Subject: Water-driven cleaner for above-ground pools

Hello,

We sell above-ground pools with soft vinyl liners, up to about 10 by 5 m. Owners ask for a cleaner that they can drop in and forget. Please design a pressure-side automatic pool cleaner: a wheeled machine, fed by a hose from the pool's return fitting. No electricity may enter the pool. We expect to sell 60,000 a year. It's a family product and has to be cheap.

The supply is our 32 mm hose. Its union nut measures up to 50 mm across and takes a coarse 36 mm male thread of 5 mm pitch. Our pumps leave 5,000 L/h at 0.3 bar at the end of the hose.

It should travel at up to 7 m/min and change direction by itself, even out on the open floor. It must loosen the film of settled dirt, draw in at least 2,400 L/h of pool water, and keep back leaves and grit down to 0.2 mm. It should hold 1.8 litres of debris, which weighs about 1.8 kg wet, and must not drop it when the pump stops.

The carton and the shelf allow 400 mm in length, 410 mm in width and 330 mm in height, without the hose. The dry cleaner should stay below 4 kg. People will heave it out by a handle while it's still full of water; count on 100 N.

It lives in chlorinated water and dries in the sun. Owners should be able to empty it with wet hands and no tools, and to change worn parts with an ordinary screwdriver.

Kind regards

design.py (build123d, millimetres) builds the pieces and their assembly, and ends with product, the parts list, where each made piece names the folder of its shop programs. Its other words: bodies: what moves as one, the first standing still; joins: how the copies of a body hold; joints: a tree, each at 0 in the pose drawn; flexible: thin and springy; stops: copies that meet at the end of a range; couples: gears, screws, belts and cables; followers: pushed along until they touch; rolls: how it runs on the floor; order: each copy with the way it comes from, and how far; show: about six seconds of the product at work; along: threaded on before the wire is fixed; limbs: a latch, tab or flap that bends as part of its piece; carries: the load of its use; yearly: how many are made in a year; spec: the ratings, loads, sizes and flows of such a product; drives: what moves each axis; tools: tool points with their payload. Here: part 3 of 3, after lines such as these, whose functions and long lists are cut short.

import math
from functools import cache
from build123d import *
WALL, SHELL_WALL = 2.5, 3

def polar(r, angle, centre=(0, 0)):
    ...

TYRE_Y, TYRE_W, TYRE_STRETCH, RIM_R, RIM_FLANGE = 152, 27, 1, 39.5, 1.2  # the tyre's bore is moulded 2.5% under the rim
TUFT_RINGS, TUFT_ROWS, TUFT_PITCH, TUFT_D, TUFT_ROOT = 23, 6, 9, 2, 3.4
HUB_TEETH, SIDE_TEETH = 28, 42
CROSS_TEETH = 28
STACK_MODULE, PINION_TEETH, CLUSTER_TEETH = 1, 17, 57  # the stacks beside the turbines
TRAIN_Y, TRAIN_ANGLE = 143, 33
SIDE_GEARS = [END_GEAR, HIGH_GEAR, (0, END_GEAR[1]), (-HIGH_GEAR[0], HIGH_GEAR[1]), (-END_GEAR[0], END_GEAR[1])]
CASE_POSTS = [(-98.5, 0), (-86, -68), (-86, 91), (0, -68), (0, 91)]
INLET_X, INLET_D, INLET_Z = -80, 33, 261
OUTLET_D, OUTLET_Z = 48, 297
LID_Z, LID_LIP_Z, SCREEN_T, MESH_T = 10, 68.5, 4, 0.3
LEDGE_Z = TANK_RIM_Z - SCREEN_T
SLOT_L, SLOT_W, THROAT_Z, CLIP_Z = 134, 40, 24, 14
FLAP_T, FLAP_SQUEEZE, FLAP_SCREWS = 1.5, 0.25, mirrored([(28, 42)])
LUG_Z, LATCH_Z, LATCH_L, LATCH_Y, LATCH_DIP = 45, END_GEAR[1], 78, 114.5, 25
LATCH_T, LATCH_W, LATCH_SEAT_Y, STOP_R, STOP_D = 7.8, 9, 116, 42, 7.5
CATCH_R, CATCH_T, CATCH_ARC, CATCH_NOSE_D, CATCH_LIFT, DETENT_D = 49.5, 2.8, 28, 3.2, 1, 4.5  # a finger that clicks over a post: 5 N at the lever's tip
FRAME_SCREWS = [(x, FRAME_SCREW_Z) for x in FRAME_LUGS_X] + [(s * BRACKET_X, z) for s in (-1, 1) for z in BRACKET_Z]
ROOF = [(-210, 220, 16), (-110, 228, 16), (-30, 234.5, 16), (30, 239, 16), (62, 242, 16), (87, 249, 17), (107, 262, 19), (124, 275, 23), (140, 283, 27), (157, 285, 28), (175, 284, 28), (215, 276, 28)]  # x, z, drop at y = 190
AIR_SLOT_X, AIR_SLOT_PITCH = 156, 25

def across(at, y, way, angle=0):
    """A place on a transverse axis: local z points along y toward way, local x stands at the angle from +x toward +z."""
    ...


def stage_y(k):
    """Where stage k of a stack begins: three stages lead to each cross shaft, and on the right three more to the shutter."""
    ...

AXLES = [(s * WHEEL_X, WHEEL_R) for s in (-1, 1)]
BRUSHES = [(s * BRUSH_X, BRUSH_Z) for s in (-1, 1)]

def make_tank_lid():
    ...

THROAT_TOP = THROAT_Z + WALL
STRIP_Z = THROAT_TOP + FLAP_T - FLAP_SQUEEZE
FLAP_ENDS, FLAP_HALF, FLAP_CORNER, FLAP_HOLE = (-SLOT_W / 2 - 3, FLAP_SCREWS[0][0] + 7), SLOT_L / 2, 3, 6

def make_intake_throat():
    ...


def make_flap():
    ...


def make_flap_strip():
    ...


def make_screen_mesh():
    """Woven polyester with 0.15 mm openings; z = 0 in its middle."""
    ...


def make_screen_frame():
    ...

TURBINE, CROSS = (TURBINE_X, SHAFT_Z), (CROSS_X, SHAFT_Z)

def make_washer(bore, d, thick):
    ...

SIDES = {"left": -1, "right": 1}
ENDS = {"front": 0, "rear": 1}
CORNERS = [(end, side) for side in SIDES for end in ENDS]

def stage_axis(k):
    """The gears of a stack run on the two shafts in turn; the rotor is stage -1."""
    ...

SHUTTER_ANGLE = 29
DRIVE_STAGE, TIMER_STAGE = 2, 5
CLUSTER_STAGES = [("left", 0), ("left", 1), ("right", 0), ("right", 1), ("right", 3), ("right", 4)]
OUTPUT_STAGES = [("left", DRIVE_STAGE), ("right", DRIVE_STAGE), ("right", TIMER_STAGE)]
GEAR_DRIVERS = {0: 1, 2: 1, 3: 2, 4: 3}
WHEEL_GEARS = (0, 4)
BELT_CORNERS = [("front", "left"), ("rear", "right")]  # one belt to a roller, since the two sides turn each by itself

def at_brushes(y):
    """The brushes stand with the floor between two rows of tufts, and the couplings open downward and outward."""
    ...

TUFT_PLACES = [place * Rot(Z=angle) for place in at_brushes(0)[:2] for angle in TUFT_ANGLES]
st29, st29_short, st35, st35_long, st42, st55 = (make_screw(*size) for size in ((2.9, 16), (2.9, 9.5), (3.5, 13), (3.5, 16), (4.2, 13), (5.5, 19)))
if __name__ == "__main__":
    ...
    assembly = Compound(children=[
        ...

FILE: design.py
        *[across((0, LATCH_Z), s * LATCH_SEAT_Y, -s) * make_washer(4.3, 12, 1) for s in SIDES.values()],  # Latch washer
        *[across((0, LATCH_Z), s * (LATCH_SEAT_Y - 1), -s) * st42 for s in SIDES.values()],  # Latch screw
        Pos(Z=LEDGE_Z + SCREEN_T / 2) * make_screen_frame(),  # Screen frame-1
        Pos(Z=LEDGE_Z + SCREEN_T / 2) * make_screen_mesh(),  # Screen mesh-1
        Location() * make_tank_lid(),  # Tank lid-1
        Location() * make_intake_throat(),  # Intake throat-1
        Pos(Z=THROAT_TOP) * make_flap(),  # Flap-1
        Pos(Z=STRIP_Z) * make_flap_strip(),  # Flap strip-1
        *[Pos(*at, STRIP_Z + WALL) * st29_short for at in FLAP_SCREWS],  # Flap screw
    ])

def copies(name, *numbers):
    return [f"{name}-{n}" for n in numbers]


def moulded(folder, material, finish):
    return {"folder": folder, "material": material, "finish": finish}


def screw(size):
    return {"bought": f"TAPPING {size}", "material": "stainless steel 316", "finish": "stainless steel"}


def hinge(name, at, y):
    return {"name": name, "type": "hinge", "on": "chassis", "moves": name, "at": [at[0], y, at[1]], "axis": [0, -1, 0]}


def geared(follows, drive, follower, driver, teeth, driver_teeth):
    return {"follows": follows, "drive": drive, "ratio": -driver_teeth / teeth, "between": [follower, driver]}


def put(names, way=None, travel=0):
    return {"put": names, "from": way, "travel": travel} if way else {"put": names}


UP, DOWN, REAR = [0, 0, 1], [0, 0, -1], [1, 0, 0]
LEFT, RIGHT = [0, -1, 0], [0, 1, 0]
TURQUOISE, BLUE, GREY, DARK, WHITE = "#2fb4cf plastic", "#18aef0 plastic", "#77797c plastic", "#3a3d42 plastic", "#f1f1ec plastic"
POM = "acetal (POM)"

bodies = {
    "chassis": ["Deck-1"],
    "lid": ["Tank lid-1", "Intake throat-1", "Flap-1", "Flap strip-1", *copies("Flap screw", 1, 2)],
    "screen": ["Screen frame-1", "Screen mesh-1"],
}
joints, couples, stops, limbs, followers, side_steps, frame_steps, wheel_steps, roller_steps = ([] for _ in range(9))
STAGE_NAMES = ["turbine", "first cluster", "second cluster", "cross shaft", "first timer gear", "second timer gear", "shutter"]
stage_gears = {(side, -1): f"Rotor-{n}" for n, side in enumerate(SIDES, 1)}
stage_gears |= {stage: f"{piece}-{n}" for piece, stages in (("Cluster gear", CLUSTER_STAGES), ("Output gear", OUTPUT_STAGES)) for n, stage in enumerate(stages, 1)}
stage_bodies = {(side, k): f"{side} {STAGE_NAMES[k + 1]}" if k <= DRIVE_STAGE else STAGE_NAMES[k + 1] for side, k in stage_gears}
for (side, k), name in sorted(stage_bodies.items()):
    bodies[name] = [stage_gears[side, k]]
    joints.append(hinge(name, stage_axis(k), SIDES[side] * stage_y(k + 1)))
    if k >= 0:
        couples.append(geared(name, stage_bodies[side, k - 1], stage_gears[side, k], stage_gears[side, k - 1], CLUSTER_TEETH, PINION_TEETH))
bodies["shutter"] += ["Turbine shaft-1", "Cross pin-1", "Shutter-1"]
CATCH_ROOT = polar(CATCH_R + CATCH_T / 2, 180 + LATCH_DIP - 6)
for n, (side, s) in enumerate(SIDES.items()):
    out, inside, frame, pair = [0, s, 0], [0, -s, 0], f"{side.title()} frame-1", (2 * n + 1, 2 * n + 2)
    bodies[f"{side} cross shaft"] += [f"{piece}-{n + 1}" for piece in ("Cross shaft", "Pinion", "E-clip")]
    gears = [f"Side gear-{5 * n + k + 1}" for k in range(5)]
    names = [f"{side} gear {k + 1}" for k in range(5)]
    for name, copy, at in zip(names, gears, SIDE_GEARS):
        bodies[name] = [copy]
        joints.append(hinge(name, at, s * (TRAIN_Y + 3)))
    couples.append(geared(names[1], f"{side} cross shaft", gears[1], f"Pinion-{n + 1}", SIDE_TEETH, CROSS_TEETH))
    couples += [geared(names[k], names[d], gears[k], gears[d], SIDE_TEETH, SIDE_TEETH) for k, d in GEAR_DRIVERS.items()]
    # The belt is slipped over both pulleys by hand before the wheel goes on
    wheel_steps += [put(copies("Wheel pulley", *pair), out, 60), {"put": [f"Belt-{n + 1}"], "in_place": "threaded"}]
    for end, e in ENDS.items():
        wheel = f"{end} {side} wheel"
        bodies[wheel] = [f"Wheel hub-{pair[e]}", f"Tyre-{pair[e]}", f"Wheel pulley-{pair[e]}"]
        joints.append(hinge(wheel, AXLES[e], s * (TYRE_Y + TYRE_W / 2)))
        couples.append(geared(wheel, names[WHEEL_GEARS[e]], f"Wheel hub-{pair[e]}", gears[WHEEL_GEARS[e]], HUB_TEETH, SIDE_TEETH))
        wheel_steps += [{"group": wheel, "steps": [put([f"Wheel hub-{pair[e]}"]), put([f"Tyre-{pair[e]}"], inside, 60)]}, put([f"@{wheel}"], out, 60)]
    wheel_steps += [put(copies("Wheel cap", *pair), out, 20), put(copies("Wheel screw", *pair), out, 30)]
    latch, catch, lever = f"{side} latch", f"{side} catch", f"Latch-{n + 1}"
    bodies[latch] = [lever]
    joints.append({**hinge(latch, (0, LATCH_Z), s * (LATCH_Y + 4)), "axis": out, "range": [0, 180 - 2 * LATCH_DIP], "holds_by": [catch, frame], "lifted": True})  # the cam ends in a dwell, so the lid's load can't turn it
    stops += [{"joint": latch, "at": at, "between": [lever, frame]} for at in joints[-1]["range"]]
    limbs.append({"name": catch, "of": lever, "box": [[-CATCH_R - CATCH_T - 1, CATCH_ROOT[1], -1], [3.5 - CATCH_R, 6, LATCH_T + 1]],
                  "at": [-s * CATCH_ROOT[0], s * (LATCH_Y + LATCH_T / 2), LATCH_Z + CATCH_ROOT[1]], "axis": out, "range": [0, 3.3]})
    followers.append({"joint": catch, "between": [catch, frame], "toward": -1})
    frame_steps += [{"group": f"{side} side", "steps": [
        put([frame]), put(copies("Coupling bush", *pair, n + 5), out, 40), put(copies("Brush coupling", *pair), inside, 40),
        put(copies("Brush pulley", *pair), out, 40), put(copies("Pulley screw", *pair), out, 40),
        *(put([f"{piece}-{n + 1}"], inside, 25) for piece in ("Wave washer", "Latch", "Latch washer", "Latch screw"))]}, put([f"@{side} side"], out, 50)]
    five, screws = range(5 * n + 1, 5 * n + 6), range(len(FRAME_SCREWS) * n + 1, len(FRAME_SCREWS) * (n + 1) + 1)
    side_steps += [put(copies("Frame screw", *screws), out, 40), put([f"Pinion-{n + 1}"], out, 30), put([f"E-clip-{n + 1}"], UP, 20),
                   *(put([gear], out, 40) for gear in gears), put(copies("Gear bush", *five), out, 40), put(copies("Gear screw", *five), out, 40)]
for e, (end, side) in enumerate(BELT_CORNERS):
    brush, rows, corner = f"{end} brush", range(TUFT_ROWS * e, TUFT_ROWS * (e + 1)), CORNERS.index((end, side)) + 1
    bodies[brush] = [f"Brush core-{e + 1}", *(f"Tuft row-{k + 1}" for k in rows), *(c for piece in ("Brush coupling", "Brush pulley", "Pulley screw") for c in copies(piece, e + 1, e + 3))]
    joints.append(hinge(brush, BRUSHES[e], 0))
    couples.append({"follows": brush, "drive": f"{end} {side} wheel", "between": [f"Brush pulley-{corner}", f"Wheel pulley-{corner}"], "belt": f"Belt-{e + 1}"})
    roller_steps += [{"group": f"{end} roller", "steps": [put([f"Brush core-{e + 1}"]), *(put([f"Tuft row-{k + 1}"], list(Plane(TUFT_PLACES[k]).x_dir), 30) for k in rows)]},
                     put([f"@{end} roller"], list(Plane(at_brushes(0)[e]).x_dir), 70)]
unlatched = {f"{side} latch": 180 - 2 * LATCH_DIP for side in SIDES}
joints += [{"name": name, "type": "slide", "on": "chassis", "moves": name, "at": [0, 0, LEDGE_Z], "axis": DOWN, "range": [0, 70], "after": after, "comes_out": True, "lifted": True, "holds_by": held}
           for name, after, held in (("lid", unlatched, ["Latch-1", "Tank lid-1"]), ("screen", {**unlatched, "lid": 70}, ["Tank lid-1", "Screen frame-1"]))]

# Turns of a turbine to one of its wheels: 37.7, so 930 rpm give 7 m/min.
REDUCTION = (CLUSTER_TEETH / PINION_TEETH) ** 3 * HUB_TEETH / CROSS_TEETH

# Supply: water only, about 4,500 L/h at 0.3 bar from the pool's filter pump; there are no cables. All flows are estimates.
# 580 L/h strike each rotor at 7.5 m/s: 0.025 N m at stall, and 0.018 at 930 rpm, less 0.004 for the rotor's drag.
# 3,300 L/h leave the four jets of the venturi, and draw 2,650 L/h through slot, flap and screen; their recoil holds the cleaner down with about 5 N.
# Steering: the right side always runs ahead, and turns the shutter once in 90 s. Twice in that time the shutter runs the left side astern,
# so the cleaner spins on the spot, by about 150 and 260 degrees, between runs of 3.4 and 5.3 m
product = {
    "name": "Pressure-side pool cleaner with four driven wheels",
    "yearly": 60000,
    "pieces": {
        "Shell": moulded("shell", "ASA", "#d5d9da plastic"),
        "Rear panel": moulded("rear_panel", "ASA", "#4d5155 plastic"),
        "Deck": moulded("deck", "ABS", TURQUOISE),
        "Left frame": moulded("left_frame", "ABS", TURQUOISE),
        "Right frame": moulded("right_frame", "ABS", TURQUOISE),
        "Left float": moulded("left_float", "foam", "#0f7fc0 plastic"),
        "Right float": moulded("right_float", "foam", "#0f7fc0 plastic"),
        "Turbine base": moulded("turbine_base", "ABS", DARK),
        "Turbine cover": moulded("turbine_cover", "ABS", DARK),
        "Shaft bush": moulded("shaft_bush", "HDPE", WHITE),  # no bush is nylon, which would swell under water and seize
        "Turbine shaft": {"folder": "turbine_shaft", "material": "stainless steel 316", "finish": "stainless steel"},
        "Cross shaft": {"folder": "cross_shaft", "material": "stainless steel 316", "finish": "stainless steel"},
        "Rotor": moulded("rotor", POM, WHITE),
        "Pinion": moulded("pinion", POM, WHITE),
        "Cluster gear": moulded("cluster_gear", POM, WHITE),
        "Output gear": moulded("output_gear", POM, WHITE),
        "Shutter": moulded("shutter", POM, WHITE),
        "Distributor": moulded("distributor", "ABS", DARK),
        "Pipe plug": moulded("pipe_plug", "ABS", DARK),
        "Venturi nozzle": moulded("venturi_nozzle", "ABS", DARK),
        "Inlet": moulded("inlet", "ASA", BLUE),
        "Outlet tube": moulded("outlet_tube", "ASA", BLUE),
        "Side gear": moulded("side_gear", POM, WHITE),
        "Gear bush": moulded("gear_bush", "HDPE", "#6f6a5c plastic"),
        "Wheel pulley": moulded("wheel_pulley", POM, WHITE),
        "Wheel hub": moulded("wheel_hub", POM, BLUE),
        "Tyre": moulded("tyre", "TPE", "black rubber"),
        "Wheel cap": moulded("wheel_cap", "ASA", BLUE),
        "Coupling bush": moulded("coupling_bush", "HDPE", WHITE),
        "Brush coupling": moulded("brush_coupling", POM, GREY),
        "Brush pulley": moulded("brush_pulley", POM, WHITE),
        "Brush core": moulded("brush_core", "PP", "#5c5e62 plastic"),
        "Latch": moulded("latch", POM, DARK),
        "Screen frame": moulded("screen_frame", "PP", WHITE),
        "Screen mesh": {"folder": "screen_mesh", "material": "fabric", "finish": "#dcd8d0 plastic"},
        "Tank lid": moulded("tank_lid", "ABS", GREY),
        "Intake throat": moulded("intake_throat", POM, DARK),
        "Flap": {"folder": "flap", "material": "rubber EPDM", "finish": "black rubber"},
        "Flap strip": moulded("flap_strip", "ABS", DARK),
        "Tuft row": {"bought": "nylon 612 bristle filament 0.12 mm, 23 tufts cut to length", "material": "PA6", "finish": "white plastic", "flexible": True, "grams": 1.4},
        "Belt": {"bought": "elastic toothed belt to order, polyurethane without cords, 22 teeth, 95 mm free, 6 mm wide", "material": "TPU", "finish": "black rubber", "grams": 1},  # it rides over the teeth if a roller jams
        "Frame screw": screw("3.5x13"), "Panel screw": screw("3.5x13"), "Gear screw": screw("3.5x13"), "Distributor screw": screw("3.5x13"), "Inlet screw": screw("3.5x13"),
        "Nose screw": screw("4.2x13"), "Float screw": screw("4.2x13"), "Latch screw": screw("4.2x13"),
        "Case screw": screw("3.5x16"), "Wheel screw": screw("5.5x19"), "Pulley screw": screw("2.9x16"), "Flap screw": screw("2.9x9.5"),
        **{name: {"bought": "large washer 4.3 x 12 x 1, ISO 7093, A4", "material": "stainless steel 316", "finish": "stainless steel", "grams": 0.8} for name in ("Float washer", "Latch washer")},
        **{name: {"bought": size, "material": "stainless steel 316", "finish": "stainless steel"} for name, size in (("Cross pin", "ISO2338 2x12"), ("E-clip", "DIN6799 4"))},
        "Wave washer": {"bought": "bowed spring washer 8.4 x 16 x 0.3, 1.2 high free, 19 N at 0.7", "material": "stainless spring steel 301", "finish": "stainless steel", "flexible": True, "grams": 0.3},
        "Jet O-ring": {"bought": "ORING 9x1.5", "material": "rubber EPDM"},
        "Inlet O-ring": {"bought": "ORING 28x2", "material": "rubber EPDM"},
    },
    "bodies": bodies,
    "joins": [
        *([f"Tyre-{k}", f"Wheel hub-{k}", "press"] for k in range(1, 5)),
        ["Cross pin-1", "Turbine shaft-1", "press"],
        *([f"E-clip-{k}", f"Cross shaft-{k}", "snap"] for k in (1, 2)),
        *([f"Brush core-{ENDS[end] + 1}", f"Brush coupling-{k}", "snap"] for k, (end, _) in enumerate(CORNERS, 1)),
        *([f"Tuft row-{k + 1}", f"Brush core-{k // TUFT_ROWS + 1}", "press"] for k in range(2 * TUFT_ROWS)),  # each tuft is doubled round an anchor wire that is driven into the core
        ["Pipe plug-1", "Distributor-1", "glue"], ["Venturi nozzle-1", "Distributor-1", "glue"],  # solvent cement
        ["Screen frame-1", "Screen mesh-1", "overmould"], ["Intake throat-1", "Tank lid-1", "snap"],
    ],
    "joints": joints,
    "couples": couples,
    "stops": stops,
    "followers": followers,
    "limbs": [*limbs, {"name": "flap", "of": "Flap-1", "box": [[FLAP_ENDS[0] - 1, -FLAP_HALF - 1, -1], [SLOT_W / 2, FLAP_HALF + 1, FLAP_T + 1]], "at": [SLOT_W / 2, 0, THROAT_TOP + FLAP_T / 2], "axis": [0, 1, 0], "range": [0, 45]}],
    "rolls": {"along": [-1, 0, 0], "wheels": [[f"{end} left wheel", f"Tyre-{k}"] for k, end in enumerate(ENDS, 1)], "driven_by": "front left wheel"},
    "drives": [{"joint": f"{side} turbine", "by": ["Turbine cover-1", f"Rotor-{n}"], "rated": 0.014, "peak": 0.025, "speed": 5580} for n, side in enumerate(SIDES, 1)],  # rated: what is left after the rotor's own drag in water
    "tools": [{"on": "Tank lid-1", "at": [0, 0, LID_Z], "payload_kg": 1.8}],
    "order": [
        put(["Deck-1"]), put(["Turbine base-1"], UP, 90),
        {"group": "rotor shaft", "steps": [
            put(["Turbine shaft-1"]), put(["Cross pin-1"], list(Plane(across(TURBINE, 0, 1, SHUTTER_ANGLE)).x_dir), 20),
            *(put([copy], LEFT, 80) for copy in ("Shutter-1", "Rotor-1", "Cluster gear-2", "Shaft bush-1")),
            *(put([copy], RIGHT, 100) for copy in ("Rotor-2", "Cluster gear-4", "Cluster gear-5", "Output gear-3", "Shaft bush-2"))]},
        {"group": "left shaft", "steps": [put(["Cross shaft-1"]), put(["Output gear-1"], LEFT, 120), put(["Cluster gear-1"], RIGHT, 30), put(["Shaft bush-3"], RIGHT, 20)]},
        {"group": "right shaft", "steps": [put(["Cross shaft-2"]), put(["Output gear-2"], RIGHT, 120), put(["Cluster gear-6"], RIGHT, 100), put(["Cluster gear-3"], LEFT, 30), put(["Shaft bush-4"], LEFT, 20)]},
        {"group": "gear set", "steps": [put(["@rotor shaft"]), put(["@left shaft"], REAR, 40), put(["@right shaft"], REAR, 40)]},
        put(["@gear set"], UP, 110),
        put(["Turbine cover-1"], UP, 80), put(copies("Case screw", *range(1, len(CASE_POSTS) + 1)), UP, 60), put(copies("Jet O-ring", 1, 2, 3), UP, 20),
        {"group": "pipe", "steps": [put(["Distributor-1"]), put(["Pipe plug-1"], [-1, 0, 0], 15), put(["Venturi nozzle-1"], UP, 20)]},
        put(["@pipe"], UP, 40), put(copies("Distributor screw", 1, 2), UP, 40),
        put(["Inlet O-ring-1"], UP, 15), put(["Inlet-1"], UP, 20), put(copies("Inlet screw", 1, 2), UP, 40), put(["Outlet tube-1"], UP, 50),
        {"group": "filter", "steps": [put(["Screen mesh-1"]), put(["Screen frame-1"], UP, 20)]}, put(["@filter"], DOWN, 80),  # the frame is moulded round the mesh
        {"group": "tray", "steps": [put(["Tank lid-1"]), put(["Intake throat-1"], UP, 60), put(["Flap-1"], UP, 50), put(["Flap strip-1"], UP, 50), put(copies("Flap screw", 1, 2), UP, 50)]},
        put(["@tray"], DOWN, 80),
        *frame_steps, *side_steps,
        {"group": "cover", "steps": [put(["Shell-1"]), put(["Left float-1", "Right float-1"], DOWN, 210), put(copies("Float washer", 1, 2, 3, 4), DOWN, 180), put(copies("Float screw", 1, 2, 3, 4), DOWN, 190)]},
        put(["@cover"], UP, 290), put(copies("Nose screw", 1, 2, 3), DOWN, 25),
        put(["Rear panel-1"], REAR, 100), put(copies("Panel screw", 1, 2, 3, 4), REAR, 40),
        *wheel_steps, *roller_steps,
    ],
    "show": [
        {"move": {"left turbine": round(REDUCTION * 60), "right turbine": round(REDUCTION * 60), "flap": 40}, "seconds": 0.4, "steady": True},
        {"move": {"left turbine": round(REDUCTION * 555), "right turbine": round(REDUCTION * 555)}, "seconds": 3.3, "steady": True},
        {"move": {"left turbine": round(REDUCTION * 270), "right turbine": round(REDUCTION * 840)}, "seconds": 1.9, "steady": True},
        {"move": {"flap": 0}, "seconds": 0.5},
    ],
    "carries": [{"on": ["Tank lid-1"], "newtons": 18}],
    "spec": {
        "size": [None, 366, OUTLET_Z],
        "grams": 3600,
        "loads": [{"on": "Shell-1", "newtons": 100, "way": UP, "at": [AIR_SLOT_X - 10, 0, ROOF[9][1] - 2]}],  # lifted out by the handle, full of water
        "flows": [{"of": "water", "bar": 0.3, "in": [INLET_X, 0, INLET_Z - 3], "out": [0, 0, OUTLET_Z - 3], "bore": 5}],
    },
}
